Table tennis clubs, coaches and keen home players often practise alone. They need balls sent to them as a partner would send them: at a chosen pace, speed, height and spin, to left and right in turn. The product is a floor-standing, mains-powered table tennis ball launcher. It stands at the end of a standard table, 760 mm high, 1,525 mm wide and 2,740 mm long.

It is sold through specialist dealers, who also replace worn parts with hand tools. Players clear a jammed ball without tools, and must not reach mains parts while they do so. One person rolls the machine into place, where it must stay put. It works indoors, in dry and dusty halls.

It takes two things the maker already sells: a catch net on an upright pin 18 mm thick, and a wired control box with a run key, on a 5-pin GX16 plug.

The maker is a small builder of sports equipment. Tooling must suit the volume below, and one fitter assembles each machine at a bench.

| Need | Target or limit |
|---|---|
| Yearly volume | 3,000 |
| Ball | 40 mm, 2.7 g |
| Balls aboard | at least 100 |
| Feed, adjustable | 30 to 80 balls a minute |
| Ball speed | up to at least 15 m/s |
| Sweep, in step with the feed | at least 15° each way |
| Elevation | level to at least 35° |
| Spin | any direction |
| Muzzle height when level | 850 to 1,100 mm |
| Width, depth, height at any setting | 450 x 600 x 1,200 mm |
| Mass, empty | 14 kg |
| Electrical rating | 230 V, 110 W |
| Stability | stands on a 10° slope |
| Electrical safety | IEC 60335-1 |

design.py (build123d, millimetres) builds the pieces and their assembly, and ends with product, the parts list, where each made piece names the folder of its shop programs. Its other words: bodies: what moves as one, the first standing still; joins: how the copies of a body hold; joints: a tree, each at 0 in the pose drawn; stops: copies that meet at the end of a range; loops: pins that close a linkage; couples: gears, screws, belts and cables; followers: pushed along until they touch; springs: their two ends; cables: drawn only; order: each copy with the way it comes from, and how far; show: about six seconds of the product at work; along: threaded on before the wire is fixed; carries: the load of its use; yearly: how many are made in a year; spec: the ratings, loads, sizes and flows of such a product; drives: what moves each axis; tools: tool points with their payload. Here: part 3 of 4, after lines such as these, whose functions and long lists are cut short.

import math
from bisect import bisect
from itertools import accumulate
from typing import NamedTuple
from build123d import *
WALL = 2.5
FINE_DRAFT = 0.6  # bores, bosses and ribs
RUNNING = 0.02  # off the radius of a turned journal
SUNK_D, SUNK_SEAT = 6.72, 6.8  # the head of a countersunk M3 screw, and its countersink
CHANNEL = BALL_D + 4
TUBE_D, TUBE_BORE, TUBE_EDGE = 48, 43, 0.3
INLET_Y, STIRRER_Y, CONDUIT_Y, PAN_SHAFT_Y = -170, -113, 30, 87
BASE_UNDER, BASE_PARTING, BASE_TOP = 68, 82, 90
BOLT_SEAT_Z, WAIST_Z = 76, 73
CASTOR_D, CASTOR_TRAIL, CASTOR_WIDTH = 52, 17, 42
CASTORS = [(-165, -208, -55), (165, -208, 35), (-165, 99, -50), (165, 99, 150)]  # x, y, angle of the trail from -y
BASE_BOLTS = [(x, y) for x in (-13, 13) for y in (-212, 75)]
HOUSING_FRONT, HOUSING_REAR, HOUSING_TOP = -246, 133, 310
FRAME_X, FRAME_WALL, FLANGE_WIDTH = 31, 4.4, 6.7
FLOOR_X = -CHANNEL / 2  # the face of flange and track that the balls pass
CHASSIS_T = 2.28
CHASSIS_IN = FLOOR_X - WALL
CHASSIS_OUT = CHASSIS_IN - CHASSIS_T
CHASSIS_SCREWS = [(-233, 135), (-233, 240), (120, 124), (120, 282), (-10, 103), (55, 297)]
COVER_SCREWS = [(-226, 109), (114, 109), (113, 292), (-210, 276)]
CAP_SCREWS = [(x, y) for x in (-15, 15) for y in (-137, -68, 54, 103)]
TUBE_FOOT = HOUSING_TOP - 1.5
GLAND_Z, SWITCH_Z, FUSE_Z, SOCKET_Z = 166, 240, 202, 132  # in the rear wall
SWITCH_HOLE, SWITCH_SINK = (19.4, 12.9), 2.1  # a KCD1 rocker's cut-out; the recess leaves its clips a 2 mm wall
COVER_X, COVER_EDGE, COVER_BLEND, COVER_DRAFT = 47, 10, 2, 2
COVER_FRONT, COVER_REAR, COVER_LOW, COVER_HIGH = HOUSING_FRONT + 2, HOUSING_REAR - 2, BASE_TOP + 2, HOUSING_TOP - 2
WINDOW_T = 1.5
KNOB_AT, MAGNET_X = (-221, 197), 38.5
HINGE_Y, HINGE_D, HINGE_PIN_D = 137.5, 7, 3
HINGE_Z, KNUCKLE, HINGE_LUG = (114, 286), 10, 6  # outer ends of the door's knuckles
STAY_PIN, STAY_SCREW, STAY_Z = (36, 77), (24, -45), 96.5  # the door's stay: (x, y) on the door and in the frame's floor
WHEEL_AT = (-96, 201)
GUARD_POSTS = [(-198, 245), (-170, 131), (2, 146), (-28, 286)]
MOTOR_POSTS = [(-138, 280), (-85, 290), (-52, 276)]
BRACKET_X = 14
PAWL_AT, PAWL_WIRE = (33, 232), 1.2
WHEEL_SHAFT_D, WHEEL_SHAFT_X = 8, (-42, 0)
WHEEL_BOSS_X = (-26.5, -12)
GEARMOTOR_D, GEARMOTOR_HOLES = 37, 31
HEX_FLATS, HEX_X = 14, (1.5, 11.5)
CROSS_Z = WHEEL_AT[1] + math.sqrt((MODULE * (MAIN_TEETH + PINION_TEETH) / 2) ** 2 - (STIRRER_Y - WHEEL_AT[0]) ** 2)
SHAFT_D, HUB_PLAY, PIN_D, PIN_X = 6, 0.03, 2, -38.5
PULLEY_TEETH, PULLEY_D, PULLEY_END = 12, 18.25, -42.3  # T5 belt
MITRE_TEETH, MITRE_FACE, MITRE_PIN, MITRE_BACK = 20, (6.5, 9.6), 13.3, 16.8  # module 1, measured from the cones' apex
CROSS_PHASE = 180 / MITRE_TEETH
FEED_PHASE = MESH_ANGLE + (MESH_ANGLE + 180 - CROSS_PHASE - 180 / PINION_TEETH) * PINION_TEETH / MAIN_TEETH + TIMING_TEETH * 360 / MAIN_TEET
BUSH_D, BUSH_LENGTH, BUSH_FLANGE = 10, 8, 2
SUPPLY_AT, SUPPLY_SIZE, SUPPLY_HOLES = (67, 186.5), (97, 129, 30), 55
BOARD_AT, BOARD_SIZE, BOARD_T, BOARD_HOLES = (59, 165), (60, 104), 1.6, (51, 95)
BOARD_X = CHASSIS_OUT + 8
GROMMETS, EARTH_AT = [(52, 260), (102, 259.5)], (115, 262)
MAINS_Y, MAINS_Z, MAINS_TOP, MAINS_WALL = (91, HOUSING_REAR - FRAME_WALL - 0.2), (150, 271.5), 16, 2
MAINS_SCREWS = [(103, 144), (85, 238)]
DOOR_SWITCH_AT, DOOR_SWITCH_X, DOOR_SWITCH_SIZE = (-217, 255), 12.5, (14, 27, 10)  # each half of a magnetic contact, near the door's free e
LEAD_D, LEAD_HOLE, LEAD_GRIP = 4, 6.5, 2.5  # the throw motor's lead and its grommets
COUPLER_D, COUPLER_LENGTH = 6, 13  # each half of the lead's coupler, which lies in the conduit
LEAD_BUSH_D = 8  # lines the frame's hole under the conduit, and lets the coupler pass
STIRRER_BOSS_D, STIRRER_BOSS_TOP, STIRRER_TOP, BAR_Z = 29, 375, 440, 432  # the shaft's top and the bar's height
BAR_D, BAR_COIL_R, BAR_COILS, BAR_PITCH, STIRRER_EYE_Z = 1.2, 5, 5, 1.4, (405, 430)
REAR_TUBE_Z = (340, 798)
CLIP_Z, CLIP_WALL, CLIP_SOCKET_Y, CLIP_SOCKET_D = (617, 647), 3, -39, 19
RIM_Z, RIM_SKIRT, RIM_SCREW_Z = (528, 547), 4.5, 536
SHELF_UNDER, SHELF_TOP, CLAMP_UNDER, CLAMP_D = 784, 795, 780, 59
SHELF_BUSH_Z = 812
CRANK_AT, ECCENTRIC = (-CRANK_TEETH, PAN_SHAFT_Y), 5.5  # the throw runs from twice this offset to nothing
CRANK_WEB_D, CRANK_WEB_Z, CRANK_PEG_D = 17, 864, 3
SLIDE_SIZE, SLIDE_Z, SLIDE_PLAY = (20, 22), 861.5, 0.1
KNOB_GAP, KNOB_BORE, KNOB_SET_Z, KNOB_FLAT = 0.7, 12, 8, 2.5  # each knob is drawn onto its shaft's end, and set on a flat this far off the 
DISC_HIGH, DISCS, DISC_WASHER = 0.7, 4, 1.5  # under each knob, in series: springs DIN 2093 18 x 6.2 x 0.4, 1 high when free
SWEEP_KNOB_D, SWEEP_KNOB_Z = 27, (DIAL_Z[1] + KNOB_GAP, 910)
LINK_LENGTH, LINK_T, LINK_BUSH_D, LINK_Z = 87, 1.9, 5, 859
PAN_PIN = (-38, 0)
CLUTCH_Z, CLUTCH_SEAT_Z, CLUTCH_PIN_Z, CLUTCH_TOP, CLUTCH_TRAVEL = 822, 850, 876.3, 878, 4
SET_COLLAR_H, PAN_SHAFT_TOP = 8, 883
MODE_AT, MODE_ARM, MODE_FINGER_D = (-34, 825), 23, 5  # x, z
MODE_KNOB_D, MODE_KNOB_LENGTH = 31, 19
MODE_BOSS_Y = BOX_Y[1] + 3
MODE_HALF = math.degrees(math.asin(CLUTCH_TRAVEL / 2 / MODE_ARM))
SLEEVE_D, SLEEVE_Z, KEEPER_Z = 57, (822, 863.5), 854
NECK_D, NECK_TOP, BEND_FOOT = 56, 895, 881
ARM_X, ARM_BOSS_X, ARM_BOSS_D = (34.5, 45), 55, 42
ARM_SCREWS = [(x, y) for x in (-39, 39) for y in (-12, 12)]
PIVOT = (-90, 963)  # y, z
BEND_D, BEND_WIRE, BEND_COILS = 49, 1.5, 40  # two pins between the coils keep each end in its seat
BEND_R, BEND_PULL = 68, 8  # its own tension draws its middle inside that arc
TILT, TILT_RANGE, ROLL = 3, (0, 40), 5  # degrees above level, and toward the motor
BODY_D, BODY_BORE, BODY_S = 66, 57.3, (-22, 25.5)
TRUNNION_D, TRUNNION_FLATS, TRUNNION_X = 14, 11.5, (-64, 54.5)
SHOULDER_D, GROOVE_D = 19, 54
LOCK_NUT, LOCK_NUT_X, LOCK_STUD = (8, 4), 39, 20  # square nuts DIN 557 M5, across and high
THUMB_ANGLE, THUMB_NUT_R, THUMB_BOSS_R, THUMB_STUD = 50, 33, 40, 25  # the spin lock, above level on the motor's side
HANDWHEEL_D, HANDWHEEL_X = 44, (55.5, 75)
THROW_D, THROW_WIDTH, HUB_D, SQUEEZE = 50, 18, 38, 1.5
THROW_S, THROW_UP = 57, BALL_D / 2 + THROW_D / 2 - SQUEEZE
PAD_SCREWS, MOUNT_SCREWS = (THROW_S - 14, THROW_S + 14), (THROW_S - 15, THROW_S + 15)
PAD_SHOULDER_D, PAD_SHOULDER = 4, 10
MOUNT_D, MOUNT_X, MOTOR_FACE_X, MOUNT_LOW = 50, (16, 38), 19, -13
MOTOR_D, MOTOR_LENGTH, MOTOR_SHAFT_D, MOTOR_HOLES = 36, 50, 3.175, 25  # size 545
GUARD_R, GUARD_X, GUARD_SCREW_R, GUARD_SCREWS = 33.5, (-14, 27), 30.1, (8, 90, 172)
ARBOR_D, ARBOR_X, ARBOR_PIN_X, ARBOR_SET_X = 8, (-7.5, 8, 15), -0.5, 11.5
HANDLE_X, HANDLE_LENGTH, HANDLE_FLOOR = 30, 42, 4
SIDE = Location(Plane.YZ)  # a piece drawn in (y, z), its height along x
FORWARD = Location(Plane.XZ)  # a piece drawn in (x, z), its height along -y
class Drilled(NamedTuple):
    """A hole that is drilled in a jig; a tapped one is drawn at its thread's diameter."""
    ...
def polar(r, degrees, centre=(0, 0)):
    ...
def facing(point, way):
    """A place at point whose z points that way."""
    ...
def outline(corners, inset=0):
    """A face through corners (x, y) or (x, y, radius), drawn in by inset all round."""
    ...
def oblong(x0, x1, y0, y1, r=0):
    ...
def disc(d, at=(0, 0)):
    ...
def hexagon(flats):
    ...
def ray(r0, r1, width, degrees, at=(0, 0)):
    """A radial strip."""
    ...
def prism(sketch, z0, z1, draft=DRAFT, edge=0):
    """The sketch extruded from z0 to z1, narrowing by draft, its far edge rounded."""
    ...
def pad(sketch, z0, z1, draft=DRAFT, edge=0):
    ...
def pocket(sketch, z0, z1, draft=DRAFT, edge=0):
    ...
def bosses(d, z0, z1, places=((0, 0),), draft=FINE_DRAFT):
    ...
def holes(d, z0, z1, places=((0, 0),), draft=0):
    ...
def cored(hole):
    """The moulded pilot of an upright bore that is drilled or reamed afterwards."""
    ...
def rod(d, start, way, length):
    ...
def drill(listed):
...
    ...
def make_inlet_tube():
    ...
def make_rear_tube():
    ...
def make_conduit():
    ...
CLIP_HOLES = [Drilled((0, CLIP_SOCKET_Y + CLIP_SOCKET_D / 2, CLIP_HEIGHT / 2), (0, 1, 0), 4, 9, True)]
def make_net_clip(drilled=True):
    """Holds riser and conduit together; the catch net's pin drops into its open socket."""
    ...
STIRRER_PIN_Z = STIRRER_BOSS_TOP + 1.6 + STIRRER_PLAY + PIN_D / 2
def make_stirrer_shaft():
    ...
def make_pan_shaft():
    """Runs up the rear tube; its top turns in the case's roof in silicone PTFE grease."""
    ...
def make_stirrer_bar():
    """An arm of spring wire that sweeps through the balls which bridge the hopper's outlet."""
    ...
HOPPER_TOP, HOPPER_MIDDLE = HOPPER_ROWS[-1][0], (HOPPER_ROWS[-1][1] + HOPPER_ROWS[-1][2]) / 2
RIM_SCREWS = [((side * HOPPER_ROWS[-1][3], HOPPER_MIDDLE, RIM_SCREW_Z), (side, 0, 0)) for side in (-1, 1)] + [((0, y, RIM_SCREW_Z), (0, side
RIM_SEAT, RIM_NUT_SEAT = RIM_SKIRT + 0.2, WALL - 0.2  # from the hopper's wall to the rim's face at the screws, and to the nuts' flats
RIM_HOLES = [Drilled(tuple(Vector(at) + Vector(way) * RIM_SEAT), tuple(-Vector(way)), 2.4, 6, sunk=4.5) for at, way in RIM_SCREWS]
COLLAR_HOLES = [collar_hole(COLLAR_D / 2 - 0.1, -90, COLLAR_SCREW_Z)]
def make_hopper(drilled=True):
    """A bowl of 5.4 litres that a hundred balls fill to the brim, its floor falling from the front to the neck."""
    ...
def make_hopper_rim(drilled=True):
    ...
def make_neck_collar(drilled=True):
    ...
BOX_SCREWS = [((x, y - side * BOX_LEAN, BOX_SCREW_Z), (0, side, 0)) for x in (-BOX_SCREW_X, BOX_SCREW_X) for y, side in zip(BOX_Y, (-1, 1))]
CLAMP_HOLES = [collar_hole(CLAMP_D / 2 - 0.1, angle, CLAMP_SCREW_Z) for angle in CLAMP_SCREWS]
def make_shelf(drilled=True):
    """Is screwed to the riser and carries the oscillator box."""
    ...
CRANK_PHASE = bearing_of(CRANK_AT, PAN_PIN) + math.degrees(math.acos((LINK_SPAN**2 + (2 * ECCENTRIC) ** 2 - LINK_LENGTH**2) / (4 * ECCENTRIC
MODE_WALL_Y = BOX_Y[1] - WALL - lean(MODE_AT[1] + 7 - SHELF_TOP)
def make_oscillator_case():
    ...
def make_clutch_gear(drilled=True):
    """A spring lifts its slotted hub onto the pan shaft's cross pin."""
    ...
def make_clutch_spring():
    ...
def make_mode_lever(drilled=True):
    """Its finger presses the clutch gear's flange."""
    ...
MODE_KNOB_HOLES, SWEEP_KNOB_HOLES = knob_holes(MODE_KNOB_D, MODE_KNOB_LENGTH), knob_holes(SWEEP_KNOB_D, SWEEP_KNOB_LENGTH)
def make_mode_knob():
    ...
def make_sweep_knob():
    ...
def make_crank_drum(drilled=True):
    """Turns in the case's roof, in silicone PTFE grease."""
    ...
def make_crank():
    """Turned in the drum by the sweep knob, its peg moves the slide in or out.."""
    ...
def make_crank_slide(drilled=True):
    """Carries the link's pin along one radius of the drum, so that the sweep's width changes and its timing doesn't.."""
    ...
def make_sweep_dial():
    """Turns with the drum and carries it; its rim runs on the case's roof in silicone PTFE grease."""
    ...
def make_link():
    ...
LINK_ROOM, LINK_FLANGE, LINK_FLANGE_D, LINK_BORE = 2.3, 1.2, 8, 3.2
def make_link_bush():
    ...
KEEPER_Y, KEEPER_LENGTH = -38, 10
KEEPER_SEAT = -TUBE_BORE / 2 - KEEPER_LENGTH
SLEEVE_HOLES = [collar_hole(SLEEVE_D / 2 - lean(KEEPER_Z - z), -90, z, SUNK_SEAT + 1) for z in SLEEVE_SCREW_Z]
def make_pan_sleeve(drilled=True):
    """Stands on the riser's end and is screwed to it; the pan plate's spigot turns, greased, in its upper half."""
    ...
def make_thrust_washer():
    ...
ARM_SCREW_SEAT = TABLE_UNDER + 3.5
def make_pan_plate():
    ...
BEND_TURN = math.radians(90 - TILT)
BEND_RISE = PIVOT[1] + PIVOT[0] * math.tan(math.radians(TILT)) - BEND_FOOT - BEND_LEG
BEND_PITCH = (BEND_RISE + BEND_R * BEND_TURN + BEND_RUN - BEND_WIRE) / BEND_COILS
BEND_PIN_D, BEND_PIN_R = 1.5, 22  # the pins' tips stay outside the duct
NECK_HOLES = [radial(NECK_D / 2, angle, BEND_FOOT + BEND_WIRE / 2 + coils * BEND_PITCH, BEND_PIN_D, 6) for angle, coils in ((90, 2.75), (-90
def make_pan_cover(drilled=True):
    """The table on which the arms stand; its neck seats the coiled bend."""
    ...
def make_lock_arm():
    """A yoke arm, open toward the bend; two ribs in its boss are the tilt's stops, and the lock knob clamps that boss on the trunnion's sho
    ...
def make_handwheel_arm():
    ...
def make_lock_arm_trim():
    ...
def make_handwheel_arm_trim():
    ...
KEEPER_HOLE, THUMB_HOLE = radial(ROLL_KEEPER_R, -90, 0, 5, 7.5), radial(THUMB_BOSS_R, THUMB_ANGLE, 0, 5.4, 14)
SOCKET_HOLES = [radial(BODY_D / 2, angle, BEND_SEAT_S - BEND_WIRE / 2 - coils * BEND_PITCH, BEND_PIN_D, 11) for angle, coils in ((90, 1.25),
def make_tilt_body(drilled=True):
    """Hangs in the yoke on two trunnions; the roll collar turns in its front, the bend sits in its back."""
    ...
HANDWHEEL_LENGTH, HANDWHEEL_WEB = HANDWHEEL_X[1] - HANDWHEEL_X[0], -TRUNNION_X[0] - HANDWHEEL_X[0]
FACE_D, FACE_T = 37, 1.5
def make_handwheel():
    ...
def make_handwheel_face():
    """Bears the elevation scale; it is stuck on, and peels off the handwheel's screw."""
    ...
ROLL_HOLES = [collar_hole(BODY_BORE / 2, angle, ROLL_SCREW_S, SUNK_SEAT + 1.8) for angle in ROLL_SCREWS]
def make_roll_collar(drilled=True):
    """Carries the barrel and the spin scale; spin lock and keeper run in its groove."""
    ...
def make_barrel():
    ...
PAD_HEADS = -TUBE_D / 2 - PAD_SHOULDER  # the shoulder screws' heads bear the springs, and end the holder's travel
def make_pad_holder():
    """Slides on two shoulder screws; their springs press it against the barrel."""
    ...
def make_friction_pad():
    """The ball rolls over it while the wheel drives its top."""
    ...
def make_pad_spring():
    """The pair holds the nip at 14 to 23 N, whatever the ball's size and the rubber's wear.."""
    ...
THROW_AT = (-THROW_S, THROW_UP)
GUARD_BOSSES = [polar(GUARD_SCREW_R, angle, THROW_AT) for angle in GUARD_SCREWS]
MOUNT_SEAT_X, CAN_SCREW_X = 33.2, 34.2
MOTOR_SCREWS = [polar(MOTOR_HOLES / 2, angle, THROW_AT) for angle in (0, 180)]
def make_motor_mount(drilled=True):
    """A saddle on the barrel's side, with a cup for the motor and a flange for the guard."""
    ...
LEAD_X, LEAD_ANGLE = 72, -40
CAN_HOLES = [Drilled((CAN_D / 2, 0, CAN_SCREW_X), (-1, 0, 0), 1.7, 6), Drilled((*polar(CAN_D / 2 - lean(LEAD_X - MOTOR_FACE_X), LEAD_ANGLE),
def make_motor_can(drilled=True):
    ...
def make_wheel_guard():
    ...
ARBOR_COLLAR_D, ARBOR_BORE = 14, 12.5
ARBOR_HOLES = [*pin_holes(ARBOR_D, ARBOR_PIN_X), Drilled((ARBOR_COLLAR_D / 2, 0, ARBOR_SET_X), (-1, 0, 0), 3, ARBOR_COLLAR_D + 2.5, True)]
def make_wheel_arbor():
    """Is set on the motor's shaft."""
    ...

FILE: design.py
HUB_HOLES = [Drilled((0, 0, THROW_WIDTH / 2 - 1), (0, 0, -1), ARBOR_D, THROW_WIDTH + 2)]


def make_wheel_hub(drilled=True):
    half = THROW_WIDTH / 2 - 1
    with BuildPart() as hub:
        for side in (-1, 1):
            bosses(HUB_D, 0, side * half)
            turned([(8.6, side * 1.3), (HUB_D / 2 - 2.4, side * 1.3), (HUB_D / 2 - 2.2, side * half), (8.4, side * half)], mode=Mode.SUBTRACT)
        cored(HUB_HOLES[0])
        pocket(oblong(-1.15, 1.15, -6.4, 6.4), half, ARBOR_PIN_X - 1.2, FINE_DRAFT)
        if drilled:
            drill(HUB_HOLES)
    return hub.part


def make_tyre():
    half = THROW_WIDTH / 2
    with BuildPart() as tyre:
        turned([(HUB_D / 2, -half), (THROW_D / 2, -half, 2), (THROW_D / 2, half, 2), (HUB_D / 2, half)])
    return tyre.part


HANDLE_THREAD = 8
HANDLE = [(0, HANDLE_THREAD), (2, HANDLE_THREAD), (2, 0), (2.8, 0), (2.8, -22), (4.5, -28), (4.5, -HANDLE_LENGTH, 3), (0, -HANDLE_LENGTH)]


def make_roll_handle():
    with BuildPart() as handle:
        turned(HANDLE)
    return handle.part


# ---------------------------------------------------------------- bought parts

HEADS = {  # across and high, by thread
    "ISO4762": {5: (8.5, 5), 6: (10, 6)},
    "ISO7380": {3: (5.7, 1.65), 6: (10.5, 3.3)},
    "ISO7045": {3: (5.6, 2.4), 4: (8, 3.1)},
    "PT": {2.2: (3.9, 1.5)},
    "TAPPING": {2.2: (4.2, 1.8), 2.9: (5.5, 2.4), 3.5: (6.6, 2.9), 4.2: (8, 3.5), 4.8: (9.1, 4)},
}


def screw(kind, d, length):
    across, high = HEADS[kind][d]
    tip = (0.1 * d, 0.8 * d) if kind == "TAPPING" else (0.4 * d, 0.1 * d)
    crown = 0.1 * high if kind == "ISO4762" else 0.75 * high
    with BuildPart() as part:
        turned([(0, -length), (tip[0], -length), (d / 2, tip[1] - length), (d / 2, 0), (across / 2, 0), (across / 2, high, crown), (0, high)])
        if kind.startswith(("ISO4762", "ISO7380")):
            pocket(hexagon(0.66 * d), high, 0.4 * high, 0)
        else:
            for angle in (0, 90):
                pocket(ray(-0.45 * d, 0.45 * d, 0.2 * d, angle), high, 0.45 * high, 0)
    return part.part


def sunk_screw(d, length):
    """ISO 10642; its head's top lies on z = 0."""
    with BuildPart() as part:
        turned([(0, -length), (0.4 * d, -length), (d / 2, 0.1 * d - length), (d / 2, -0.62 * d), (1.12 * d, 0), (0, 0)])
        pocket(hexagon(0.66 * d), 0, -0.35 * d, 0)
    return part.part


def make_pad_screw():
    """Its shoulder stands on z = 0."""
    r, top = PAD_SHOULDER_D / 2 - RUNNING, PAD_SHOULDER + 3
    with BuildPart() as part:
        turned([(0, -3), (1.2, -3), (1.5, -2.7), (1.5, 0), (r, 0), (r, PAD_SHOULDER), (3.5, PAD_SHOULDER), (3.5, top, 0.4), (0, top)])
        pocket(hexagon(2.5), top, top - 2, 0)
    return part.part


def make_lock_nut():
    across, high = LOCK_NUT
    with BuildPart() as part:
        pad(oblong(-across / 2, across / 2, -across / 2, across / 2), 0, high, 0)
        holes(5, 0, high)
    return part.part


def set_screw(d, length):
    with BuildPart() as part:
        turned([(0, -length), (0.38 * d, -length), (d / 2, 0.12 * d - length), (d / 2, 0), (0, 0)])
        pocket(hexagon(d / 2), 0, -0.4 * length, 0)
    return part.part


def nut(d, flats, high):
    with BuildPart() as part:
        pad(hexagon(flats), 0, high, 0)
        holes(d, 0, high)
    return part.part


def heat_insert(d, length):
    with BuildPart() as part:
        bosses(d + 1, 0, -length, draft=0)
        holes(d, 0, -length)
    return part.part


def pin(d, length):
    return shaft(d, 0, length)


def spring_pin(d, length):
    with BuildPart() as part:
        add(pin(d, length))
        holes(d / 3, 0, length)
    return part.part


def make_spring_stack():
    """Disc springs in series, their outer edges at both ends; each is drawn as free, and stands 0.3 into its neighbours."""
    half = DISC_HIGH / 2 + 0.15
    with BuildPart() as stack:
        for k in range(DISCS):
            middle, way = (k + 0.5) * DISC_HIGH, (-1) ** k
            turned([(r, middle + way * z) for r, z in ((9, -half), (3.1, half - 0.4), (3.1, half), (9, 0.4 - half))])
    return stack.part


def make_clinch_nut():
    with BuildPart() as part:
        turned([(2, -0.9), (2.7, -0.9), (2.7, 0), (3.95, 0), (3.95, 2), (2, 2)])
    return part.part


def make_base_nut():
    with BuildPart() as part:
        add(nut(6, 10, 5.2))
        turned([(3, 5.2), (4.7, 5.2), (4, 7), (3, 7)])
    return part.part


def make_lead_grommet():
    r = LEAD_HOLE / 2
    with BuildPart() as grommet:
        turned([(LEAD_D / 2, -LEAD_GRIP - 1), (r, -LEAD_GRIP - 1), (r + 0.6, -LEAD_GRIP), (r, -LEAD_GRIP), (r, 0), (4.5, 0), (4.5, 1.2), (3.2, 1.2), (2.8, 5), (LEAD_D / 2, 5)])
    return grommet.part


def make_lead_bush():
    r, bore = LEAD_BUSH_D / 2, COUPLER_D / 2 + 0.15
    with BuildPart() as bush:
        turned([(bore, 1.2, 0.6), (r + 1.5, 1.2), (r + 1.5, 0), (r, 0), (r, -3.5), (r - 0.3, -4), (bore, -4)])
    return bush.part


def make_head_plug():
    """The upper half of the lead's coupler; its boot is the grommet."""
    with BuildPart() as plug:
        add(make_lead_grommet())
        bosses(COUPLER_D, -LEAD_GRIP - 1, -COUPLER_LENGTH, draft=0)
        holes(LEAD_D, 0, -COUPLER_LENGTH)
    return plug.part


def flanged_bush(bore, d, length, flange_d, flange):
    """To ISO 2795; its flange stands on z = 0."""
    with BuildPart() as part:
        turned([(bore / 2 + 0.02, flange - length), (d / 2 - 0.3, flange - length), (d / 2, flange - length + 0.5), (d / 2, 0), (flange_d / 2, 0), (flange_d / 2, flange), (bore / 2 + 0.02, flange)])
    return part.part


def thumb_screw(d, length, across, high):
    with BuildPart() as part:
        turned([(0, -length), (d / 2 - 0.4, -length), (d / 2, 0.4 - length), (d / 2, 0), (across / 2, 0, 0.6), (across / 2, high, high / 4), (0, high)])
        holes(1.2, 0, high, [polar(across / 2 + 0.1, 15 * k) for k in range(24)])
    return part.part


def make_lock_knob():
    with BuildPart() as knob:
        turned([(0, -LOCK_STUD), (2.1, -LOCK_STUD), (2.5, 0.4 - LOCK_STUD), (2.5, 0), (10, 0), (10, 2), (19, 2), (22, 4), (22, 16, 3), (0, 16)])
        holes(7, 0, 16, [polar(23.8, 60 * k) for k in range(6)])
    return knob.part


def make_castor_stem():
    with BuildPart() as stem:
        bosses(8, 10, -30, draft=0)
        pad(hexagon(13), 0, -4, 0)
    return stem.part


def make_castor():
    """Hood, twin wheels and brake pedal."""
    r, half, axle = CASTOR_D / 2, CASTOR_WIDTH / 2, (-CASTOR_TRAIL, CASTOR_D / 2 - BASE_UNDER)
    across = lambda sketch, x0, x1, edge=0: add(SIDE * prism(sketch, x0, x1, 0, edge))
    with BuildPart() as castor:
        for side in (-1, 1):
            across(disc(CASTOR_D, axle), side * 6, side * half, 3)
            across(outline([(axle[0] - r - 3, axle[1] - 2), (axle[0] + r + 3, axle[1] - 2), (axle[0] + r + 3, axle[1] + r + 3, r + 3), (axle[0] - r - 3, axle[1] + r + 3, r + 3)]), 0, side * (half - 1.5), 2)
        across(disc(CASTOR_D - 8, axle), -6, 6)
        across(outline([(axle[0] - r - 1, axle[1] - 12), (axle[0] - r + 4, axle[1] - 12), (axle[0] - r + 6, axle[1] + 17), (axle[0] - r - 12, axle[1] + 19, 1), (axle[0] - r - 12, axle[1] + 15, 1), (axle[0] - r - 5, axle[1] + 9)]), -5, 5)
        pad(disc(17), -38, -4.2, 0, edge=1)
        holes(8.1, -4, -30.2)
    return castor.part


def d_shaft(d, flat):
    """A round with one flat, flat across."""
    return (disc(d) & oblong(-d, flat - d / 2, -d, d)).face()


def make_gearmotor():
    with BuildPart() as motor:
        turned([(3.03, -4), (6, -4), (6, 0), (GEARMOTOR_D / 2, 0), (GEARMOTOR_D / 2, 24), (17, 24), (17, 52, 1.5), (5, 52), (5, 55), (0, 55), (0, 8.2), (3.03, 8.2)])
        holes(3, 0, 6, [polar(GEARMOTOR_HOLES / 2, 90 + 120 * k) for k in range(3)])
    return motor.part


def make_gearmotor_shaft():
    with BuildPart() as output:
        pad(d_shaft(6, 5.5), -15, -5, 0)
        bosses(6, -5, 8, draft=0)
    return output.part


def make_throw_motor():
    bore = MOTOR_SHAFT_D / 2 + 0.03
    with BuildPart() as motor:
        turned([(bore, -3), (6.5, -3), (6.5, 0), (MOTOR_D / 2, 0, 1), (MOTOR_D / 2, MOTOR_LENGTH), (6, MOTOR_LENGTH), (6, MOTOR_LENGTH + 4), (0, MOTOR_LENGTH + 4), (0, 30.2), (bore, 30.2)])
        holes(3, 0, 5, [polar(MOTOR_HOLES / 2, angle) for angle in (0, 180)])
        pad(ray(11, 15, 3, LEAD_ANGLE), MOTOR_LENGTH, LEAD_X - MOTOR_FACE_X + 2, 0)
    return motor.part


def make_belt():
    """Its teeth are not drawn."""
    with BuildPart() as belt:
        with BuildSketch():
            SlotCenterToCenter(PAN_SHAFT_Y - STIRRER_Y, PULLEY_D + 2.1)
            SlotCenterToCenter(PAN_SHAFT_Y - STIRRER_Y, PULLEY_D + 0.05, mode=Mode.SUBTRACT)
        extrude(amount=3, both=True)
    return belt.part


def make_bend():
    """A coiled hose from the pan table's neck to the back of the tilt body; it is sold straight, and drawn as fitted."""
    coil, points = (BEND_D - BEND_WIRE) / 2, []
    for k in range(BEND_COILS * 8 + 1):
        s = BEND_WIRE / 2 + BEND_PITCH * k / 8
        angle = min(max((s - BEND_RISE) / BEND_R, 0), BEND_TURN)
        out, ahead = Vector(0, math.cos(angle), math.sin(angle)), Vector(0, -math.sin(angle), math.cos(angle))
        centre = Vector(0, -BEND_R, BEND_RISE) + out * (BEND_R - BEND_PULL * math.sin(math.pi * angle / BEND_TURN) ** 2) + ahead * (s - BEND_RISE - BEND_R * angle)
        points.append(centre + Vector(coil * math.cos(k * math.pi / 4), 0, 0) + out * (coil * math.sin(k * math.pi / 4)))
    with BuildPart() as bend:
        with BuildLine() as wire:
            helix = Spline(points)
        with BuildSketch(Plane(helix @ 0, z_dir=helix % 0)):
            Circle(BEND_WIRE / 2)
        sweep(path=wire.line, is_frenet=True)
    return bend.part


def make_supply():
    """Its terminals lie at its top, under a closed cover."""
    across, long, high = SUPPLY_SIZE
    with BuildPart() as supply:
        pad(oblong(-across / 2, across / 2, -long / 2, long / 2, 1), 0, -high, 0)
        pocket(oblong(-across / 2 + 5, across / 2 - 5, long / 2 - 12, long / 2), 1.5 - high, -17, 0)
        holes(3, 0, -5, [(0, side * SUPPLY_HOLES / 2) for side in (-1, 1)])
    return supply.part


def make_gland():
    with BuildPart() as gland:
        turned([(3.3, -8), (6, -8), (6, 5.5), (8.4, 5.5), (8.4, 17), (6, 22), (3.3, 22)])
        pad(hexagon(15), 0, 3.5, 0)
        holes(6.6, -8, 22)
    return gland.part


def make_switch():
    with BuildPart() as switch:
        pad(oblong(-9.5, 9.5, -6.35, 6.35), 0, -11, 0)
        pad(oblong(-3.9, 3.9, -2.4, 2.4), -11, -17.1, 0)
        pad(oblong(-10.5, 10.5, -7.5, 7.5), 0, 2, 0)
        add(FORWARD * prism(outline([(-8.3, 2), (8.3, 2), (8.3, 5.1), (0, 3.5), (-8.3, 3.1)]), -5, 5, 0))
    return switch.part


def panel_fitting(thread, inside, flange, proud):
    """A fuse holder or socket whose threaded barrel passes the wall."""
    with BuildPart() as fitting:
        turned([(0, -inside), (thread / 2 - 1, -inside), (thread / 2 - 1, -10), (thread / 2, -10), (thread / 2, 0), (flange / 2, 0), (flange / 2, 2), (thread / 2, 2), (thread / 2, proud), (thread / 2 - 1.5, proud), (thread / 2 - 1.5, 2), (0, 2)])
    return fitting.part


def make_grommet():
    with BuildPart() as grommet:
        turned([(3.5, -1.5), (7, -1.5), (7, 0), (5, 0), (5, CHASSIS_T), (7, CHASSIS_T), (7, CHASSIS_T + 1.5), (3.5, CHASSIS_T + 1.5)])
    return grommet.part


def make_door_contact():
    """Either half of the door's magnetic contact."""
    across, long, high = DOOR_SWITCH_SIZE
    with BuildPart() as contact:
        pad(oblong(-across / 2, across / 2, -long / 2, long / 2, 1), 0, high, 0, edge=0.5)
    return contact.part


def make_earth_lug():
    with BuildPart() as lug:
        bosses(8, 0, 0.8, draft=0)
        pad(oblong(0, 11, -2, 2), 0, 0.8, 0)
        holes(4.3, 0, 0.8)
    return lug.part


def make_plug():
    with BuildPart() as plug:
        pad(outline([(0, -5, 2), (14, -7), (20, -18, 4), (40, -18, 2), (40, 18, 2), (20, 18, 4), (14, 7), (0, 5, 2)]), 0, 16, 0, edge=1.5)
        add([rod(4.8, (40, y, 8), (1, 0, 0), 19) for y in (-9.5, 9.5)])
    return plug.part


def make_set_collar():
    with BuildPart() as collar:
        add(tube(12, SHAFT_D + 0.02, SET_COLLAR_H))
        drill([Drilled((6, 0, SET_COLLAR_H / 2), (-1, 0, 0), 3, 5, True)])
    return collar.part


# ---------------------------------------------------------------- places

UP, DOWN, RIGHT, LEFT, BACK, FRONT = (0, 0, 1), (0, 0, -1), (1, 0, 0), (-1, 0, 0), (0, 1, 0), (0, -1, 0)
TILTED = Pos(0, *PIVOT) * Rot(-TILT, 0, 0)
HEAD = TILTED * Rot(0, ROLL, 0)
BODY, BORE = TILTED * FORWARD, HEAD * FORWARD
THROW = HEAD * SIDE * Pos(*THROW_AT)
FEED = SIDE * Pos(*WHEEL_AT) * Rot(0, 0, FEED_PHASE)
HEXAGON = FEED * Rot(0, 0, -90)
CROSS = [SIDE * Pos(*at) * Rot(0, 0, CROSS_PHASE) for at in CROSS_SHAFTS]
STIRRER, PAN_SHAFT = Pos(0, STIRRER_Y), Pos(0, PAN_SHAFT_Y)
DRUM = Pos(*CRANK_AT) * Rot(0, 0, CRANK_PHASE)
CRANK_PIN = polar(2 * ECCENTRIC, CRANK_PHASE, CRANK_AT)
MODE_KNOB = Pos(MODE_AT[0], MODE_BOSS_Y + KNOB_GAP, MODE_AT[1]) * Rot(-90, 0, 0) * Rot(0, 0, 180 - MODE_HALF)
SWEEP_KNOB = DRUM * Pos(0, 0, SWEEP_KNOB_Z[0])
KNOBS = [(MODE_KNOB, MODE_KNOB_HOLES), (SWEEP_KNOB, SWEEP_KNOB_HOLES)]
STAY_ANGLE, LINK_ANGLE = bearing_of(STAY_PIN, STAY_SCREW), bearing_of(PAN_PIN, CRANK_PIN)
THUMB = BODY * Rot(0, 0, THUMB_ANGLE) * Rot(0, 90, 0)
LOCK = TILTED * Rot(0, 90, 0)
HANDWHEEL = TILTED * SIDE * Pos(0, 0, -HANDWHEEL_X[0]) * Rot(0, 180, 0)
GEARMOTOR_X = BRACKET_X + CHASSIS_T
PLUG_AT = (85, 168, 0)


def at_x(x, place, way=RIGHT):
    """A place (y, z) of the housing, at x, facing that way."""
    return facing((x, *place), way)


def cross_pin(z, length):
    return Pos(0, -length / 2, z) * Rot(-90, 0, 0)


def set_in(hole, tip, length):
    """The place of a set screw whose tip lies that far into a drilled hole."""
    return facing(Vector(hole.at) + Vector(hole.along) * (tip - length), -Vector(hole.along))


def sunk_in(hole, d=SUNK_D):
    """The place of a countersunk screw whose head is d across."""
    return set_in(hole, (hole.sunk - d) / 2, 0)


def rear_wall(z, inside=False):
    return Location(Plane((0, HOUSING_REAR - inside * frame_wall(-7), z), x_dir=UP, z_dir=FRONT if inside else BACK))


def spot(place, point=(0, 0, 0)):
    return tuple((place * Pos(point)).position)


FOOT_SCREWS = [Pos(0, y) * sunk_in(hole) for y, hole in FOOT_HOLES]

if __name__ == "__main__":
    castor_places = [Pos(x, y, BASE_UNDER) * Rot(0, 0, angle) for x, y, angle in CASTORS]
    bolt_floors = [(x, y, BASE_TOP + frame_wall(x - 6)) for x, y in BASE_BOLTS]
    castor_stem, castor, cross_shaft, mitre, bearing, link_bush = make_castor_stem(), make_castor(), make_cross_shaft(), make_mitre_gear(), make_flange_bearing(), make_link_bush()
    m3x6, m4x8, m3x8, m6x30 = screw("ISO7045", 3, 6), screw("ISO7045", 4, 8), screw("ISO7380", 3, 8), screw("ISO4762", 6, 30)
    st29, st35, st42 = screw("TAPPING", 2.9, 9.5), screw("TAPPING", 3.5, 13), screw("TAPPING", 4.2, 16)
    rim_screw, cap_screw, m3x4 = sunk_screw(2, 10), screw("TAPPING", 4.8, 19), screw("ISO7045", 3, 4)
    arm_screw, saddle_screw, guard_screw = screw("TAPPING", 3.5, 25), screw("ISO7045", 3, 12), thumb_screw(4, 8, 16, 3.5)
    set_m4x4, set_m4x5, sunk_6, sunk_8, sunk_12 = set_screw(4, 4), set_screw(4, 5), sunk_screw(3, 6), sunk_screw(3, 8), sunk_screw(3, 12)
    pin_12, pin_14, hinge_pin = spring_pin(PIN_D, 12), spring_pin(PIN_D, 14), spring_pin(HINGE_PIN_D, 16)
    washer, spring_stack, base_nut, clinch_nut, lock_nut = tube(12, 6.4, 1.6), make_spring_stack(), make_base_nut(), make_clinch_nut(), make_lock_nut()
    insert_m4, pad_screw, pad_spring = heat_insert(4, 6), make_pad_screw(), make_pad_spring()
    wheel_bush, bush = flanged_bush(WHEEL_SHAFT_D, 12, BUSH_LENGTH, 16, BUSH_FLANGE), flanged_bush(SHAFT_D, BUSH_D, BUSH_LENGTH, 14, BUSH_FLANGE)
    standoff, grommet = tube(4.2, 3, 8), make_grommet()

    assembly = Compound(children=[
        make_base(),  # Base-1
        *[place * castor_stem for place in castor_places],  # Castor stem
        *[place * castor for place in castor_places],  # Castor
        SIDE * make_frame(),  # Frame-1
        *[facing((*at, BOLT_SEAT_Z), DOWN) * m6x30 for at in BASE_BOLTS],  # Base bolt
        *[Pos(at) * washer for at in bolt_floors],  # Washer
        *[Pos(at) * Pos(0, 0, 1.6) * base_nut for at in bolt_floors],  # Base nut
        at_x(MAGNET_X, KNOB_AT) * pin(10, 3),  # Magnet-1
        SIDE * Pos(0, 0, CHASSIS_OUT) * make_chassis(),  # Chassis-1
        *[at_x(CHASSIS_OUT, at, LEFT) * clinch_nut for at in (*CHASSIS_SCREWS, EARTH_AT)],  # Clinch nut
        *[at_x(FLOOR_X, at) * m4x8 for at in CHASSIS_SCREWS],  # Chassis screw
        SIDE * make_gear_cover(),  # Gear cover-1
        *[at_x(CHASSIS_IN, at) * st35 for at in COVER_SCREWS],  # Cover screw
        SIDE * make_door(),  # Door-1
        SIDE * make_window_bezel(),  # Window bezel-1
        SIDE * Pos(0, 0, COVER_X - WALL - WINDOW_T) * make_window(),  # Window-1
        at_x(COVER_X, KNOB_AT) * make_door_knob(),  # Door knob-1
        at_x(COVER_X - WALL, KNOB_AT, LEFT) * st35,  # Cover screw-5
        *[facing((FRAME_X, HINGE_Y, z - way * HINGE_LUG), (0, 0, way)) * hinge_pin for z, way in KNUCKLES],  # Hinge pin
        Pos(*STAY_PIN, STAY_Z) * Rot(0, 0, STAY_ANGLE) * make_door_stay(),  # Door stay-1
        Pos(*STAY_PIN, COVER_LOW + 0.3) * spring_pin(HINGE_PIN_D, 10),  # Stay pin-1
        facing((*STAY_SCREW, BASE_TOP), DOWN) * screw("ISO7045", 4, 16),  # Stay screw-1

        SIDE * make_ball_track(),  # Ball track-1
        *[at_x(CHASSIS_OUT, at, LEFT) * st42 for at in GUARD_POSTS],  # Track screw
        *[at_x(CHANNEL / 2, at) * insert_m4 for at in GUARD_POSTS],  # Guard insert
        SIDE * make_guard_plate(),  # Guard plate-1
        *[at_x(CHANNEL / 2 + WALL, at) * guard_screw for at in GUARD_POSTS],  # Guard screw
        SIDE * Pos(*PAWL_AT) * make_retaining_spring(),  # Retaining spring-1
        at_x(PAWL_WIRE / 2, PAWL_AT) * st29,  # Spring screw-1
        *[at_x(x, WHEEL_AT, way) * wheel_bush for x, way in zip(WHEEL_BOSS_X, (LEFT, RIGHT))],  # Wheel bush
        FEED * make_wheel_shaft(),  # Wheel shaft-1
        FEED * make_delivery_wheel(),  # Delivery wheel-1
        FEED * make_main_gear(),  # Main gear-1
        *[FEED * cross_pin(x, 14) * pin_14 for x in (WHEEL_PIN_X, PIN_X)],  # Long pin
        SIDE * Pos(0, 0, BRACKET_X) * make_motor_bracket(),  # Motor bracket-1
        *[at_x(GEARMOTOR_X, at) * st42 for at in MOTOR_POSTS],  # Bracket screw
        SIDE * Pos(*WHEEL_AT, GEARMOTOR_X) * make_gearmotor(),  # Feed gearmotor-1
        FEED * Pos(0, 0, GEARMOTOR_X) * make_gearmotor_shaft(),  # Feed gearmotor shaft-1
        HEXAGON * make_drive_hexagon(),  # Drive hexagon-1
        HEXAGON * set_in(HEX_HOLES[1], HEX_FLATS / 2 - 2.5, 4) * set_m4x4,  # Hexagon screw-1
        *[at_x(BRACKET_X, polar(GEARMOTOR_HOLES / 2, 90 + 120 * k, WHEEL_AT), LEFT) * m3x6 for k in range(3)],  # Gearmotor screw
        *[SIDE * Pos(*at) * bearing for at in CROSS_SHAFTS],  # Flange bearing
        *[at_x(CHASSIS_IN + 3, at) * m3x6 for at in BEARING_SCREWS],  # Bearing screw
        *[place * cross_shaft for place in CROSS],  # Cross shaft
        CROSS[0] * make_pinion(),  # Pinion-1
        CROSS[1] * make_pan_pulley(),  # Pan pulley-1
        *[place * cross_pin(PIN_X, 14) * pin_14 for place in CROSS],  # Long pin
        SIDE * Pos((STIRRER_Y + PAN_SHAFT_Y) / 2, CROSS_Z, PIN_X) * make_belt(),  # Belt-1
        *[place * Rot(0, 180, 0) * mitre for place in CROSS],  # Mitre gear
        *[place * Pos(0, 0, CROSS_Z) * mitre for place in (STIRRER, PAN_SHAFT)],  # Mitre gear
        *[place * cross_pin(-MITRE_PIN, 12) * pin_12 for place in CROSS],  # Cross pin
        *[place * cross_pin(CROSS_Z + MITRE_PIN, 12) * pin_12 for place in (STIRRER, PAN_SHAFT)],  # Cross pin

        SIDE * Pos(*SUPPLY_AT, CHASSIS_OUT) * make_supply(),  # Power supply-1
        *[at_x(CHASSIS_IN, at) * m3x6 for at in SUPPLY_SCREWS],  # Supply screw
        *[at_x(CHASSIS_OUT, at) * standoff for at in BOARD_SCREWS],  # Standoff
        SIDE * Pos(*BOARD_AT, BOARD_X) * make_drive_board(),  # Drive board-1
        *[at_x(BOARD_X + BOARD_T, at) * m3x6 for at in BOARD_SCREWS],  # Board screw
        *[at_x(CHASSIS_OUT, at) * grommet for at in GROMMETS],  # Grommet
        SIDE * Pos(*EARTH_AT, CHASSIS_IN) * Rot(0, 0, -80) * make_earth_lug(),  # Earth lug-1
        at_x(CHASSIS_IN + 0.8, EARTH_AT) * tube(8, 4.3, 0.5),  # Earth washer-1
        at_x(CHASSIS_IN + 1.3, EARTH_AT) * m4x8,  # Earth screw-1
        rear_wall(GLAND_Z) * make_gland(),  # Cord gland-1
        rear_wall(GLAND_Z, True) * nut(12, 15, 4),  # Gland nut-1
        rear_wall(SWITCH_Z) * Pos(0, 0, -SWITCH_SINK) * make_switch(),  # Mains switch-1
        rear_wall(FUSE_Z) * panel_fitting(12, 26, 15, 8),  # Fuse holder-1
        rear_wall(FUSE_Z, True) * nut(12, 15, 3),  # Fuse holder nut-1
        rear_wall(SOCKET_Z) * panel_fitting(16, 15, 19, 7),  # Control socket-1
        rear_wall(SOCKET_Z, True) * nut(16, 19, 3),  # Socket nut-1
        SIDE * make_mains_cover(),  # Mains cover-1
        *[at_x(CHASSIS_IN + MAINS_WALL, at) * m3x4 for at in MAINS_SCREWS],  # Mains cover screw
        SIDE * Pos(*DOOR_SWITCH_AT, DOOR_SWITCH_X) * make_door_contact(),  # Door switch-1
        SIDE * Pos(*DOOR_SWITCH_AT, COVER_X - WALL) * Rot(0, 180, 0) * make_door_contact(),  # Door switch magnet-1
        Pos(PLUG_AT) * make_plug(),  # Mains plug-1

        make_top_cap(),  # Top cap-1
        *[facing((x, y, HOUSING_TOP - frame_wall(x - 4.5)), DOWN) * cap_screw for x, y in CAP_SCREWS],  # Cap screw
        *[place * facing((0, 0, BUSH_SEAT_Z), DOWN) * bush for place in (STIRRER, PAN_SHAFT)],  # Bush
        STIRRER * Pos(0, 0, STIRRER_BOSS_TOP - BUSH_FLANGE) * bush,  # Bush-3
        PAN_SHAFT * Pos(0, 0, SHELF_BUSH_Z - BUSH_FLANGE) * bush,  # Bush-4
        STIRRER * make_stirrer_shaft(),  # Stirrer shaft-1
        STIRRER * Pos(0, 0, STIRRER_BOSS_TOP) * washer,  # Washer-5
        STIRRER * cross_pin(STIRRER_PIN_Z, 12) * pin_12,  # Cross pin-5
        STIRRER * Pos(0, 0, BAR_Z) * make_stirrer_bar(),  # Stirrer bar-1
        STIRRER * Pos(0, 0, BAR_Z + BAR_D / 2 + 8) * m3x8,  # Bar screw-1
        Pos(0, INLET_Y, TUBE_FOOT) * make_inlet_tube(),  # Inlet tube-1
        Pos(0, 0, TUBE_FOOT) * make_riser(),  # Riser-1
        *[place * sunk_6 for place in FOOT_SCREWS],  # Foot screw
        Pos(0, CONDUIT_Y, HOUSING_TOP) * make_conduit(),  # Conduit-1
        facing((0, CONDUIT_Y, HOUSING_TOP - frame_wall(-5.5)), DOWN) * make_lead_bush(),  # Lead bush-1
        PAN_SHAFT * Pos(0, 0, REAR_TUBE_Z[0]) * make_rear_tube(),  # Rear tube-1
        PAN_SHAFT * make_pan_shaft(),  # Pan shaft-1
        make_hopper(),  # Hopper-1
        make_hopper_rim(),  # Hopper rim-1
        *[sunk_in(hole, 4.48) * rim_screw for hole in RIM_HOLES],  # Rim screw
        *[facing(Vector(at) - Vector(way) * (RIM_NUT_SEAT + lean(HOPPER_TOP - RIM_SCREW_Z + 2)), -Vector(way)) * nut(2, 4, 1.6) for at, way in RIM_SCREWS],  # Rim nut
        Pos(0, INLET_Y) * make_neck_collar(),  # Neck collar-1
        Pos(0, INLET_Y) * sunk_in(COLLAR_HOLES[0]) * sunk_8,  # Neck screw-1
        Pos(0, 0, CLIP_Z[0]) * make_net_clip(),  # Net clip-1
        Pos(0, 0, CLIP_Z[0]) * set_in(CLIP_HOLES[0], -CLIP_HOLES[0].at[1] - TUBE_D / 2, 5) * set_m4x5,  # Clip screw-1

        make_shelf(),  # Shelf-1
        *[sunk_in(hole) * sunk_8 for hole in CLAMP_HOLES],  # Shelf screw
        Pos(0, CONDUIT_Y, SHELF_TOP) * make_head_plug(),  # Head plug-1
        Pos(0, CONDUIT_Y, SHELF_TOP - 2 * COUPLER_LENGTH) * tube(COUPLER_D, LEAD_D, COUPLER_LENGTH),  # Head socket-1
        PAN_SHAFT * Pos(0, 0, SHELF_BUSH_Z) * make_set_collar(),  # Set collar-1
        PAN_SHAFT * facing((6, 0, SHELF_BUSH_Z + SET_COLLAR_H / 2), RIGHT) * set_screw(3, 3),  # Collar screw-1
        PAN_SHAFT * Pos(0, 0, SHELF_BUSH_Z + SET_COLLAR_H) * make_clutch_spring(),  # Clutch spring-1
        PAN_SHAFT * cross_pin(CLUTCH_PIN_Z, 12) * pin_12,  # Clutch pin-1
        PAN_SHAFT * make_clutch_gear(),  # Clutch gear-1
        make_oscillator_case(),  # Oscillator case-1
        *[facing(Vector(at) + Vector(way) * 0.03, way) * screw("PT", 2.2, 7) for at, way in BOX_SCREWS],  # Case screw
        Pos(MODE_AT[0], MODE_WALL_Y, MODE_AT[1]) * FORWARD * Rot(0, 0, MODE_HALF) * make_mode_lever(),  # Mode lever-1
        MODE_KNOB * make_mode_knob(),  # Mode knob-1
        MODE_KNOB * set_in(MODE_KNOB_HOLES[0], MODE_KNOB_D / 2 - KNOB_FLAT - lean(KNOB_BORE - KNOB_SET_Z + 1.5), 12) * set_screw(4, 12),  # Mode knob screw-1
        *[knob * Pos(0, 0, -KNOB_GAP) * tube(20, 6.4, DISC_WASHER) for knob, _ in KNOBS],  # Knob washer
        *[knob * Pos(0, 0, DISC_WASHER - KNOB_GAP) * spring_stack for knob, _ in KNOBS],  # Spring stack
        *[knob * sunk_in(screw_holes[1]) * sunk_12 for knob, screw_holes in KNOBS],  # Knob end screw
        DRUM * make_crank_drum(),  # Crank drum-1
        DRUM * make_crank(),  # Crank-1
        DRUM * Pos(ECCENTRIC, 0, SLIDE_Z + 0.2) * spring_pin(CRANK_PEG_D, 6),  # Crank peg-1
        DRUM * Pos(ECCENTRIC, 0, SLIDE_Z) * make_crank_slide(),  # Crank slide-1
        DRUM * make_sweep_dial(),  # Sweep dial-1
        SWEEP_KNOB * make_sweep_knob(),  # Sweep knob-1
        SWEEP_KNOB * set_in(SWEEP_KNOB_HOLES[0], SWEEP_KNOB_D / 2 - KNOB_FLAT, 10) * set_screw(4, 10),  # Sweep knob screw-1
        Pos(*PAN_PIN, LINK_Z - LINK_ROOM + 0.2) * Rot(0, 0, LINK_ANGLE) * make_link(),  # Link-1
        Pos(*CRANK_PIN, LINK_Z) * tube(6, LINK_BORE, SLIDE_Z - LINK_Z),  # Link spacer-1
        *[Pos(*at, LINK_Z) * link_bush for at in (CRANK_PIN, PAN_PIN)],  # Link bush
        *[facing((*at, LINK_Z - LINK_ROOM - LINK_FLANGE), DOWN) * m3x8 for at in (CRANK_PIN, PAN_PIN)],  # Link screw

        make_pan_sleeve(),  # Pan sleeve-1
        *[sunk_in(hole) * sunk_6 for hole in SLEEVE_HOLES],  # Sleeve screw
        facing((0, KEEPER_SEAT, KEEPER_Z), FRONT) * heat_insert(5, 6),  # Pan keeper insert-1
        facing((0, KEEPER_SEAT, KEEPER_Z), FRONT) * screw("ISO4762", 5, KEEPER_LENGTH),  # Pan keeper-1
        Pos(0, 0, SLEEVE_Z[1]) * make_thrust_washer(),  # Thrust washer-1
        make_pan_plate(),  # Pan plate-1
        facing((*PAN_PIN, LINK_Z), DOWN) * heat_insert(3, 4),  # Link insert-1
        make_pan_cover(),  # Pan cover-1
        SIDE * make_lock_arm(),  # Lock arm-1
        SIDE * make_handwheel_arm(),  # Handwheel arm-1
        SIDE * make_lock_arm_trim(),  # Lock arm trim-1
        SIDE * make_handwheel_arm_trim(),  # Handwheel arm trim-1
        *[facing((*at, ARM_SCREW_SEAT), DOWN) * arm_screw for at in ARM_SCREWS],  # Arm screw
        Pos(0, 0, BEND_FOOT) * make_bend(),  # Coiled bend-1
        *[set_in(hole, NECK_D / 2 - BEND_PIN_R, 0) * spring_pin(BEND_PIN_D, 6) for hole in NECK_HOLES],  # Neck pin
        *[BODY * set_in(hole, BODY_D / 2 - BEND_PIN_R, 0) * spring_pin(BEND_PIN_D, 10) for hole in SOCKET_HOLES],  # Socket pin

        BODY * make_tilt_body(),  # Tilt body-1
        at_x(TRUNNION_X[0], PIVOT, LEFT) * heat_insert(6, 8),  # Handwheel insert-1
        HANDWHEEL * make_handwheel(),  # Handwheel-1
        HANDWHEEL * Pos(0, 0, HANDWHEEL_WEB + 3) * screw("ISO7380", 6, 10),  # Handwheel screw-1
        HANDWHEEL * Pos(0, 0, HANDWHEEL_LENGTH - FACE_T) * make_handwheel_face(),  # Handwheel face-1
        *[place * lock_nut for place in (LOCK * Pos(0, 0, LOCK_NUT_X), THUMB * Pos(0, 0, THUMB_NUT_R))],  # Lock nut
        LOCK * Pos(0, 0, ARM_BOSS_X) * make_lock_knob(),  # Lock knob-1
        THUMB * Pos(0, 0, GROOVE_D / 2 + THUMB_STUD) * thumb_screw(5, THUMB_STUD, 21, 11),  # Thumbscrew-1
        BODY * set_in(KEEPER_HOLE, 0.1, 0) * insert_m4,  # Roll keeper insert-1
        BODY * set_in(KEEPER_HOLE, 0, 0) * guard_screw,  # Roll keeper-1
        BORE * make_roll_collar(),  # Roll collar-1
        *[BORE * sunk_in(hole) * sunk_6 for hole in ROLL_HOLES],  # Barrel screw
        BORE * make_barrel(),  # Barrel-1
        HEAD * make_pad_holder(),  # Pad holder-1
        HEAD * make_friction_pad(),  # Friction pad-1
        *[HEAD * facing((0, -s, -TUBE_D / 2), DOWN) * pad_screw for s in PAD_SCREWS],  # Pad screw
        *[HEAD * Pos(0, -s, PAD_HEADS) * pad_spring for s in PAD_SCREWS],  # Pad spring
        HEAD * SIDE * make_motor_mount(),  # Motor mount-1
        *[HEAD * at_x(MOUNT_SEAT_X, (-s, 0)) * saddle_screw for s in MOUNT_SCREWS],  # Saddle screw
        HEAD * Pos(HANDLE_X, -THROW_S, MOUNT_LOW) * make_roll_handle(),  # Roll handle-1
        HEAD * Pos(HANDLE_X, -THROW_S, MOUNT_LOW + HANDLE_FLOOR + lean(HANDLE_X + 3.5 - MOUNT_X[0])) * Rot(0, 0, 90) * nut(4, 7, 3.2),  # Handle nut-1
        THROW * Pos(0, 0, MOTOR_FACE_X) * make_throw_motor(),  # Throw motor-1
        THROW * Pos(0, 0, ARBOR_X[2] - ARBOR_BORE + 1) * pin(MOTOR_SHAFT_D, 45),  # Throw motor shaft-1
        *[HEAD * at_x(MOUNT_X[0], at, LEFT) * m3x6 for at in MOTOR_SCREWS],  # Motor screw
        THROW * make_motor_can(),  # Motor can-1
        THROW * set_in(CAN_HOLES[1], 0, 0) * make_lead_grommet(),  # Lead grommet-1
        THROW * facing((MOUNT_D / 2 - 0.05, 0, CAN_SCREW_X), RIGHT) * screw("PT", 2.2, 6),  # Can screw-1
        THROW * make_wheel_arbor(),  # Wheel arbor-1
        THROW * set_in(ARBOR_HOLES[1], (ARBOR_COLLAR_D - MOTOR_SHAFT_D) / 2, 5) * set_screw(3, 5),  # Arbor screw-1
        THROW * cross_pin(ARBOR_PIN_X, 12) * pin_12,  # Cross pin-6
        THROW * make_wheel_hub(),  # Wheel hub-1
        THROW * make_tyre(),  # Tyre-1
        THROW * Pos(0, 0, -THROW_WIDTH / 2) * tube(12, 3.2, 1),  # Wheel washer-1
        THROW * facing((0, 0, -THROW_WIDTH / 2), DOWN) * m3x6,  # Wheel screw-1
        HEAD * SIDE * make_wheel_guard(),  # Wheel guard-1
        *[HEAD * at_x(GUARD_X[1] + 3, at) * screw("TAPPING", 2.2, 9.5) for at in GUARD_BOSSES],  # Hood screw
    ])


# ---------------------------------------------------------------- product

GOLD, BLACK, GLOSS, SILVER, WHITE, ORANGE = "#c98f3a paint", "#232428 plastic", "#141416 plastic", "#d5d7da paint", "#ecebe4 plastic", "#f39a1e plastic"
ACETAL, NYLON, STEEL, ALLOY, PROFILE = "acetal (POM)", "PA6-GF30", "free-cutting steel 11SMnPb30", "aluminium 6061-T6", "aluminium 6063-T6"


def made(material, finish, *names, **more):
    return {name: {"folder": name.lower().replace(" ", "_"), "material": material, "finish": finish, **more} for name in names}


def bought(what, *names, **more):
    return {name: {"bought": what, **more} for name in names}


def thread(d, pitch, start, end, male=False):
    return {"male": male, "d": d, "pitch": pitch, "from": start, "to": end}


def copies(name, *numbers):
    """Copies by their numbers; one number n stands for 1 to n."""
    return [f"{name}-{k}" for k in (numbers if len(numbers) > 1 else range(1, numbers[0] + 1))]


def first(*names):
    return [f"{name}-1" for name in names]


def hinge(name, on, at, axis, moves=None, **more):
    return {"name": name, "type": "hinge", "on": on, "moves": moves or name, "at": at, "axis": axis, **more}


def put(what, way=None, travel=20, **more):
    return {"put": [what] if isinstance(what, str) else what, **({"from": way, "travel": travel} if way else {}), **more}


def group(name, *steps):
    return {"group": name, "steps": list(steps)}


def way_of(place, way):
    return tuple(Vector(spot(place, way)) - place.position)


def each(name, places):
    """One step for each copy, which goes in along its own axis."""
    return [put(f"{name}-{k}", way_of(place, UP), 15) for k, place in enumerate(places, 1)]


def wire(d, finish, *points):
    """A cable on the standing body through (place, direction) pairs."""
    return {"d": d, "finish": finish, "through": [["stand", *point] for point in points]}


def through_grommet(angle):
    """The way of one mains core through the chassis."""
    return [((x, *polar(1.7, angle, GROMMETS[1])), LEFT) for x in (-18, -29)]


AIM, HEAD_BACK, HEAD_UP, HEAD_DOWN, HEAD_LEFT, HEAD_RIGHT = (way_of(HEAD, way) for way in (FRONT, BACK, UP, DOWN, LEFT, RIGHT))
FEED_PINS, CROSS_PINS = way_of(FEED, BACK), way_of(CROSS[0], BACK)
LEAD_OUT = way_of(THROW, (*polar(1, LEAD_ANGLE), 0))
LEAD_IN = tuple(-Vector(LEAD_OUT))
BOARD_FACE, TERMINAL_X, TERMINAL_Z = BOARD_X + BOARD_T, CHASSIS_OUT - 11, SUPPLY_AT[1] + SUPPLY_SIZE[1] / 2
PLUGS = {"supply": (43, 204), "throw": (63, 204), "feed": (35, 163), "control": (64, 124), "door": (44, 124)}  # the board's connectors (y, z)
COUPLER_AT = (0, CONDUIT_Y, SHELF_TOP - COUPLER_LENGTH)
CORD_END, EARTH_END = (0, HOUSING_REAR - 14, GLAND_Z), (CHASSIS_IN + 1.9, EARTH_AT[0] + 2, EARTH_AT[1] - 10)

product = {
    "name": "Table tennis ball launcher",
    "yearly": 3000,
    "pieces": {
        **made("cast iron", "#3c3e43 paint", "Base"),
        **made("aluminium A380", "#232428 paint", "Frame"),
        **made("ABS V0", BLACK, "Mains cover", "Motor can"),
        **made("ABS V0", GOLD, "Gear cover", "Door"),
        **made("ABS", GOLD, "Hopper", inside=WHITE),
        **made("ABS", BLACK, "Top cap", "Hopper rim", "Neck collar", "Door knob", "Ball track", "Oscillator case", "Sweep dial", "Handwheel face", "Pad holder"),
        **made("ABS", SILVER, "Window bezel", "Lock arm trim", "Handwheel arm trim", "Handwheel"),
        **made("ABS", ORANGE, "Wheel hub"),
        **made("PC", "clear", "Guard plate", "Wheel guard"),
        **made("acrylic", "#3a3d46 plastic", "Window"),
        **made(NYLON, BLACK, "Shelf", "Lock arm", "Handwheel arm", "Motor mount", "Pan plate"),
        **made(NYLON, GLOSS, "Pan cover", "Tilt body", "Roll collar"),
        **made(ACETAL, WHITE, "Delivery wheel", "Main gear", "Pinion", "Pan pulley", "Flange bearing", "Clutch gear", "Crank drum"),
        **made(ACETAL, GLOSS, "Pan sleeve"),
        **made("zinc", "zinc", "Mode lever", "Mitre gear"),
        **made(ACETAL, BLACK, "Thrust washer"),
        **made("rubber NR", "#f5a524 rubber", "Tyre"),
        **made("rubber NR", "black rubber", "Friction pad"),
        **made("galvanised steel DX51D", "zinc steel", "Chassis", "Motor bracket", "Link", "Crank slide", "Door stay"),
        **made(STEEL, "zinc steel", "Wheel shaft", "Cross shaft", "Stirrer shaft", "Pan shaft", "Crank", "Drive hexagon"),

        **made(STEEL, "blackened steel", "Roll handle"),
        **made("stainless spring steel 301", "stainless steel", "Stirrer bar", flexible=True),
        **made("stainless steel 304", "stainless steel", "Retaining spring", flexible=True),
        **made("spring steel", "steel", "Clutch spring", "Pad spring"),
        **made("brass C360", "brass", "Link bush"),
        **made(PROFILE, "aluminium", "Riser", "Inlet tube", "Rear tube", "Conduit", "Barrel"),
        **made("aluminium A380", "aluminium", "Net clip"),
        **made(ALLOY, "aluminium", "Mode knob", "Sweep knob", "Wheel arbor"),
        **made("FR4", "green", "Drive board"),
        **bought("twin-wheel castor 50 mm with brake, M8 stem", "Castor", material="PA6", finish=BLACK, grams=75),
        **bought("twin-wheel castor 50 mm with brake, M8 stem", "Castor stem", material="steel", finish="zinc steel", grams=20, threads=[thread(8, 1.25, (0, 0, 0), (0, 0, 10), True)]),
        **bought("geared DC motor 37 mm 24 V 0.55 A, 300:1, 19 rpm, 0.69 N m, suppressed by chokes and capacitors", "Feed gearmotor", material="steel", finish="zinc steel", grams=280, threads=[thread(3, 0.5, (*at, 0), (*at, 6)) for at in (polar(GEARMOTOR_HOLES / 2, 90 + 120 * k) for k in range(3))]),
        **bought("geared DC motor 37 mm 24 V 0.55 A, 300:1, 19 rpm, 0.69 N m, suppressed by chokes and capacitors", "Feed gearmotor shaft", material="steel", finish="steel", grams=5),
        **bought("DC motor size 545 24 V 1.9 A, 34 W at 14000 rpm, with thermal cut-out, suppressed by chokes and capacitors", "Throw motor", material="steel", finish="zinc steel", grams=165, threads=[thread(3, 0.5, (x, 0, 0), (x, 0, 5)) for x in (-MOTOR_HOLES / 2, MOTOR_HOLES / 2)]),
        **bought("DC motor size 545 24 V 1.9 A, 34 W at 14000 rpm, with thermal cut-out, suppressed by chokes and capacitors", "Throw motor shaft", material="steel", finish="steel", grams=3),
        **bought("enclosed power supply 100-240 V to 24 V 4.5 A 108 W, with terminal cover", "Power supply", material="aluminium", finish="aluminium", grams=340, threads=[thread(3, 0.5, (0, y, 0), (0, y, -5)) for y in (-SUPPLY_HOLES / 2, SUPPLY_HOLES / 2)]),
        **bought("timing belt T5-460, 6 wide", "Belt", material="rubber", finish="black rubber", grams=6),
        **bought("coiled spring hose 49 x 1.5", "Coiled bend", material="spring steel", finish="chrome", flexible=True),
        **bought("flanged sintered bronze bush 8 x 12 x 8, flange 16 x 2", "Wheel bush", material="sintered bronze", finish="bronze"),
        **bought("flanged sintered bronze bush 6 x 10 x 8, flange 14 x 2", "Bush", material="sintered bronze", finish="bronze"),
        **bought("set collar 6 x 12 x 8", "Set collar", material="steel", finish="zinc steel", threads=[thread(3, 0.5, (6, 0, SET_COLLAR_H / 2), (3, 0, SET_COLLAR_H / 2))]),
        **bought("lobed clamping knob 44 with stud M5x20", "Lock knob", material="PA6", finish=BLACK, grams=26, threads=[thread(5, 0.8, (0, 0, 0), (0, 0, -LOCK_STUD), True)]),
        **bought("knurled thumbscrew M5x25, plastic head, nylon tip", "Thumbscrew", material="steel", finish=BLACK, grams=8, threads=[thread(5, 0.8, (0, 0, 0), (0, 0, -THUMB_STUD), True)]),
        **bought("square nut DIN 557 M5", "Lock nut", material="steel", finish="zinc steel", threads=[thread(5, 0.8, (0, 0, 0), (0, 0, LOCK_NUT[1]))]),
        **bought("shoulder screw 4 x 10, M3 with a short thread of 3", "Pad screw", material="steel", finish="blackened steel", threads=[thread(3, 0.5, (0, 0, 0), (0, 0, -3), True)]),
        **bought("knurled thumbscrew DIN 653 M4x8", "Guard screw", "Roll keeper", material="steel", finish="zinc steel", threads=[thread(4, 0.7, (0, 0, 0), (0, 0, -8), True)]),
        **bought("panel fuse holder 5 x 20 with 250 V T2A fuse and insulating boot", "Fuse holder", material="PA6", finish=BLACK, grams=8, threads=[thread(12, 1, (0, 0, 0), (0, 0, -10), True)]),
        **bought("lock nut M12x1", "Fuse holder nut", material="PA6", finish=BLACK, threads=[thread(12, 1, (0, 0, 0), (0, 0, 3))]),
        **bought("lock nut M12x1.5", "Gland nut", material="PA6", finish=BLACK, threads=[thread(12, 1.5, (0, 0, 0), (0, 0, 4))]),
        **bought("keyed panel socket GX16, 5 pins, for the control box", "Control socket", material="zinc", finish="chrome", grams=10, threads=[thread(16, 1, (0, 0, 0), (0, 0, -10), True)]),
        **bought("lock nut M16x1", "Socket nut", material="steel", finish="zinc steel", threads=[thread(16, 1, (0, 0, 0), (0, 0, 3))]),
        **bought("earthed mains plug 250 V", "Mains plug", material="PVC", finish=BLACK, grams=30),
        **bought("rubber grommet 7 x 10", "Grommet", material="rubber", finish="black rubber"),
        **bought("rubber strain-relief grommet for a 4 mm cord, 6.5 hole", "Lead grommet", material="rubber", finish="black rubber"),
        **bought("push-in cable bush 6.3 for an 8 hole", "Lead bush", material="PA6", finish=BLACK),
        **bought("keyed in-line coupler 6 mm, 2 poles, 30 V 5 A, with grommet boot", "Head plug", "Head socket", material="rubber", finish="black rubber", grams=1.5),
        **bought("earth ring terminal M4", "Earth lug", material="copper", finish="tin"),
        **bought("magnetic door contact 27 x 14 x 10, self-adhesive, its reed switch closed within 15 mm of the magnet and open beyond 20", "Door switch", "Door switch magnet", material="ABS", finish=BLACK, grams=6),
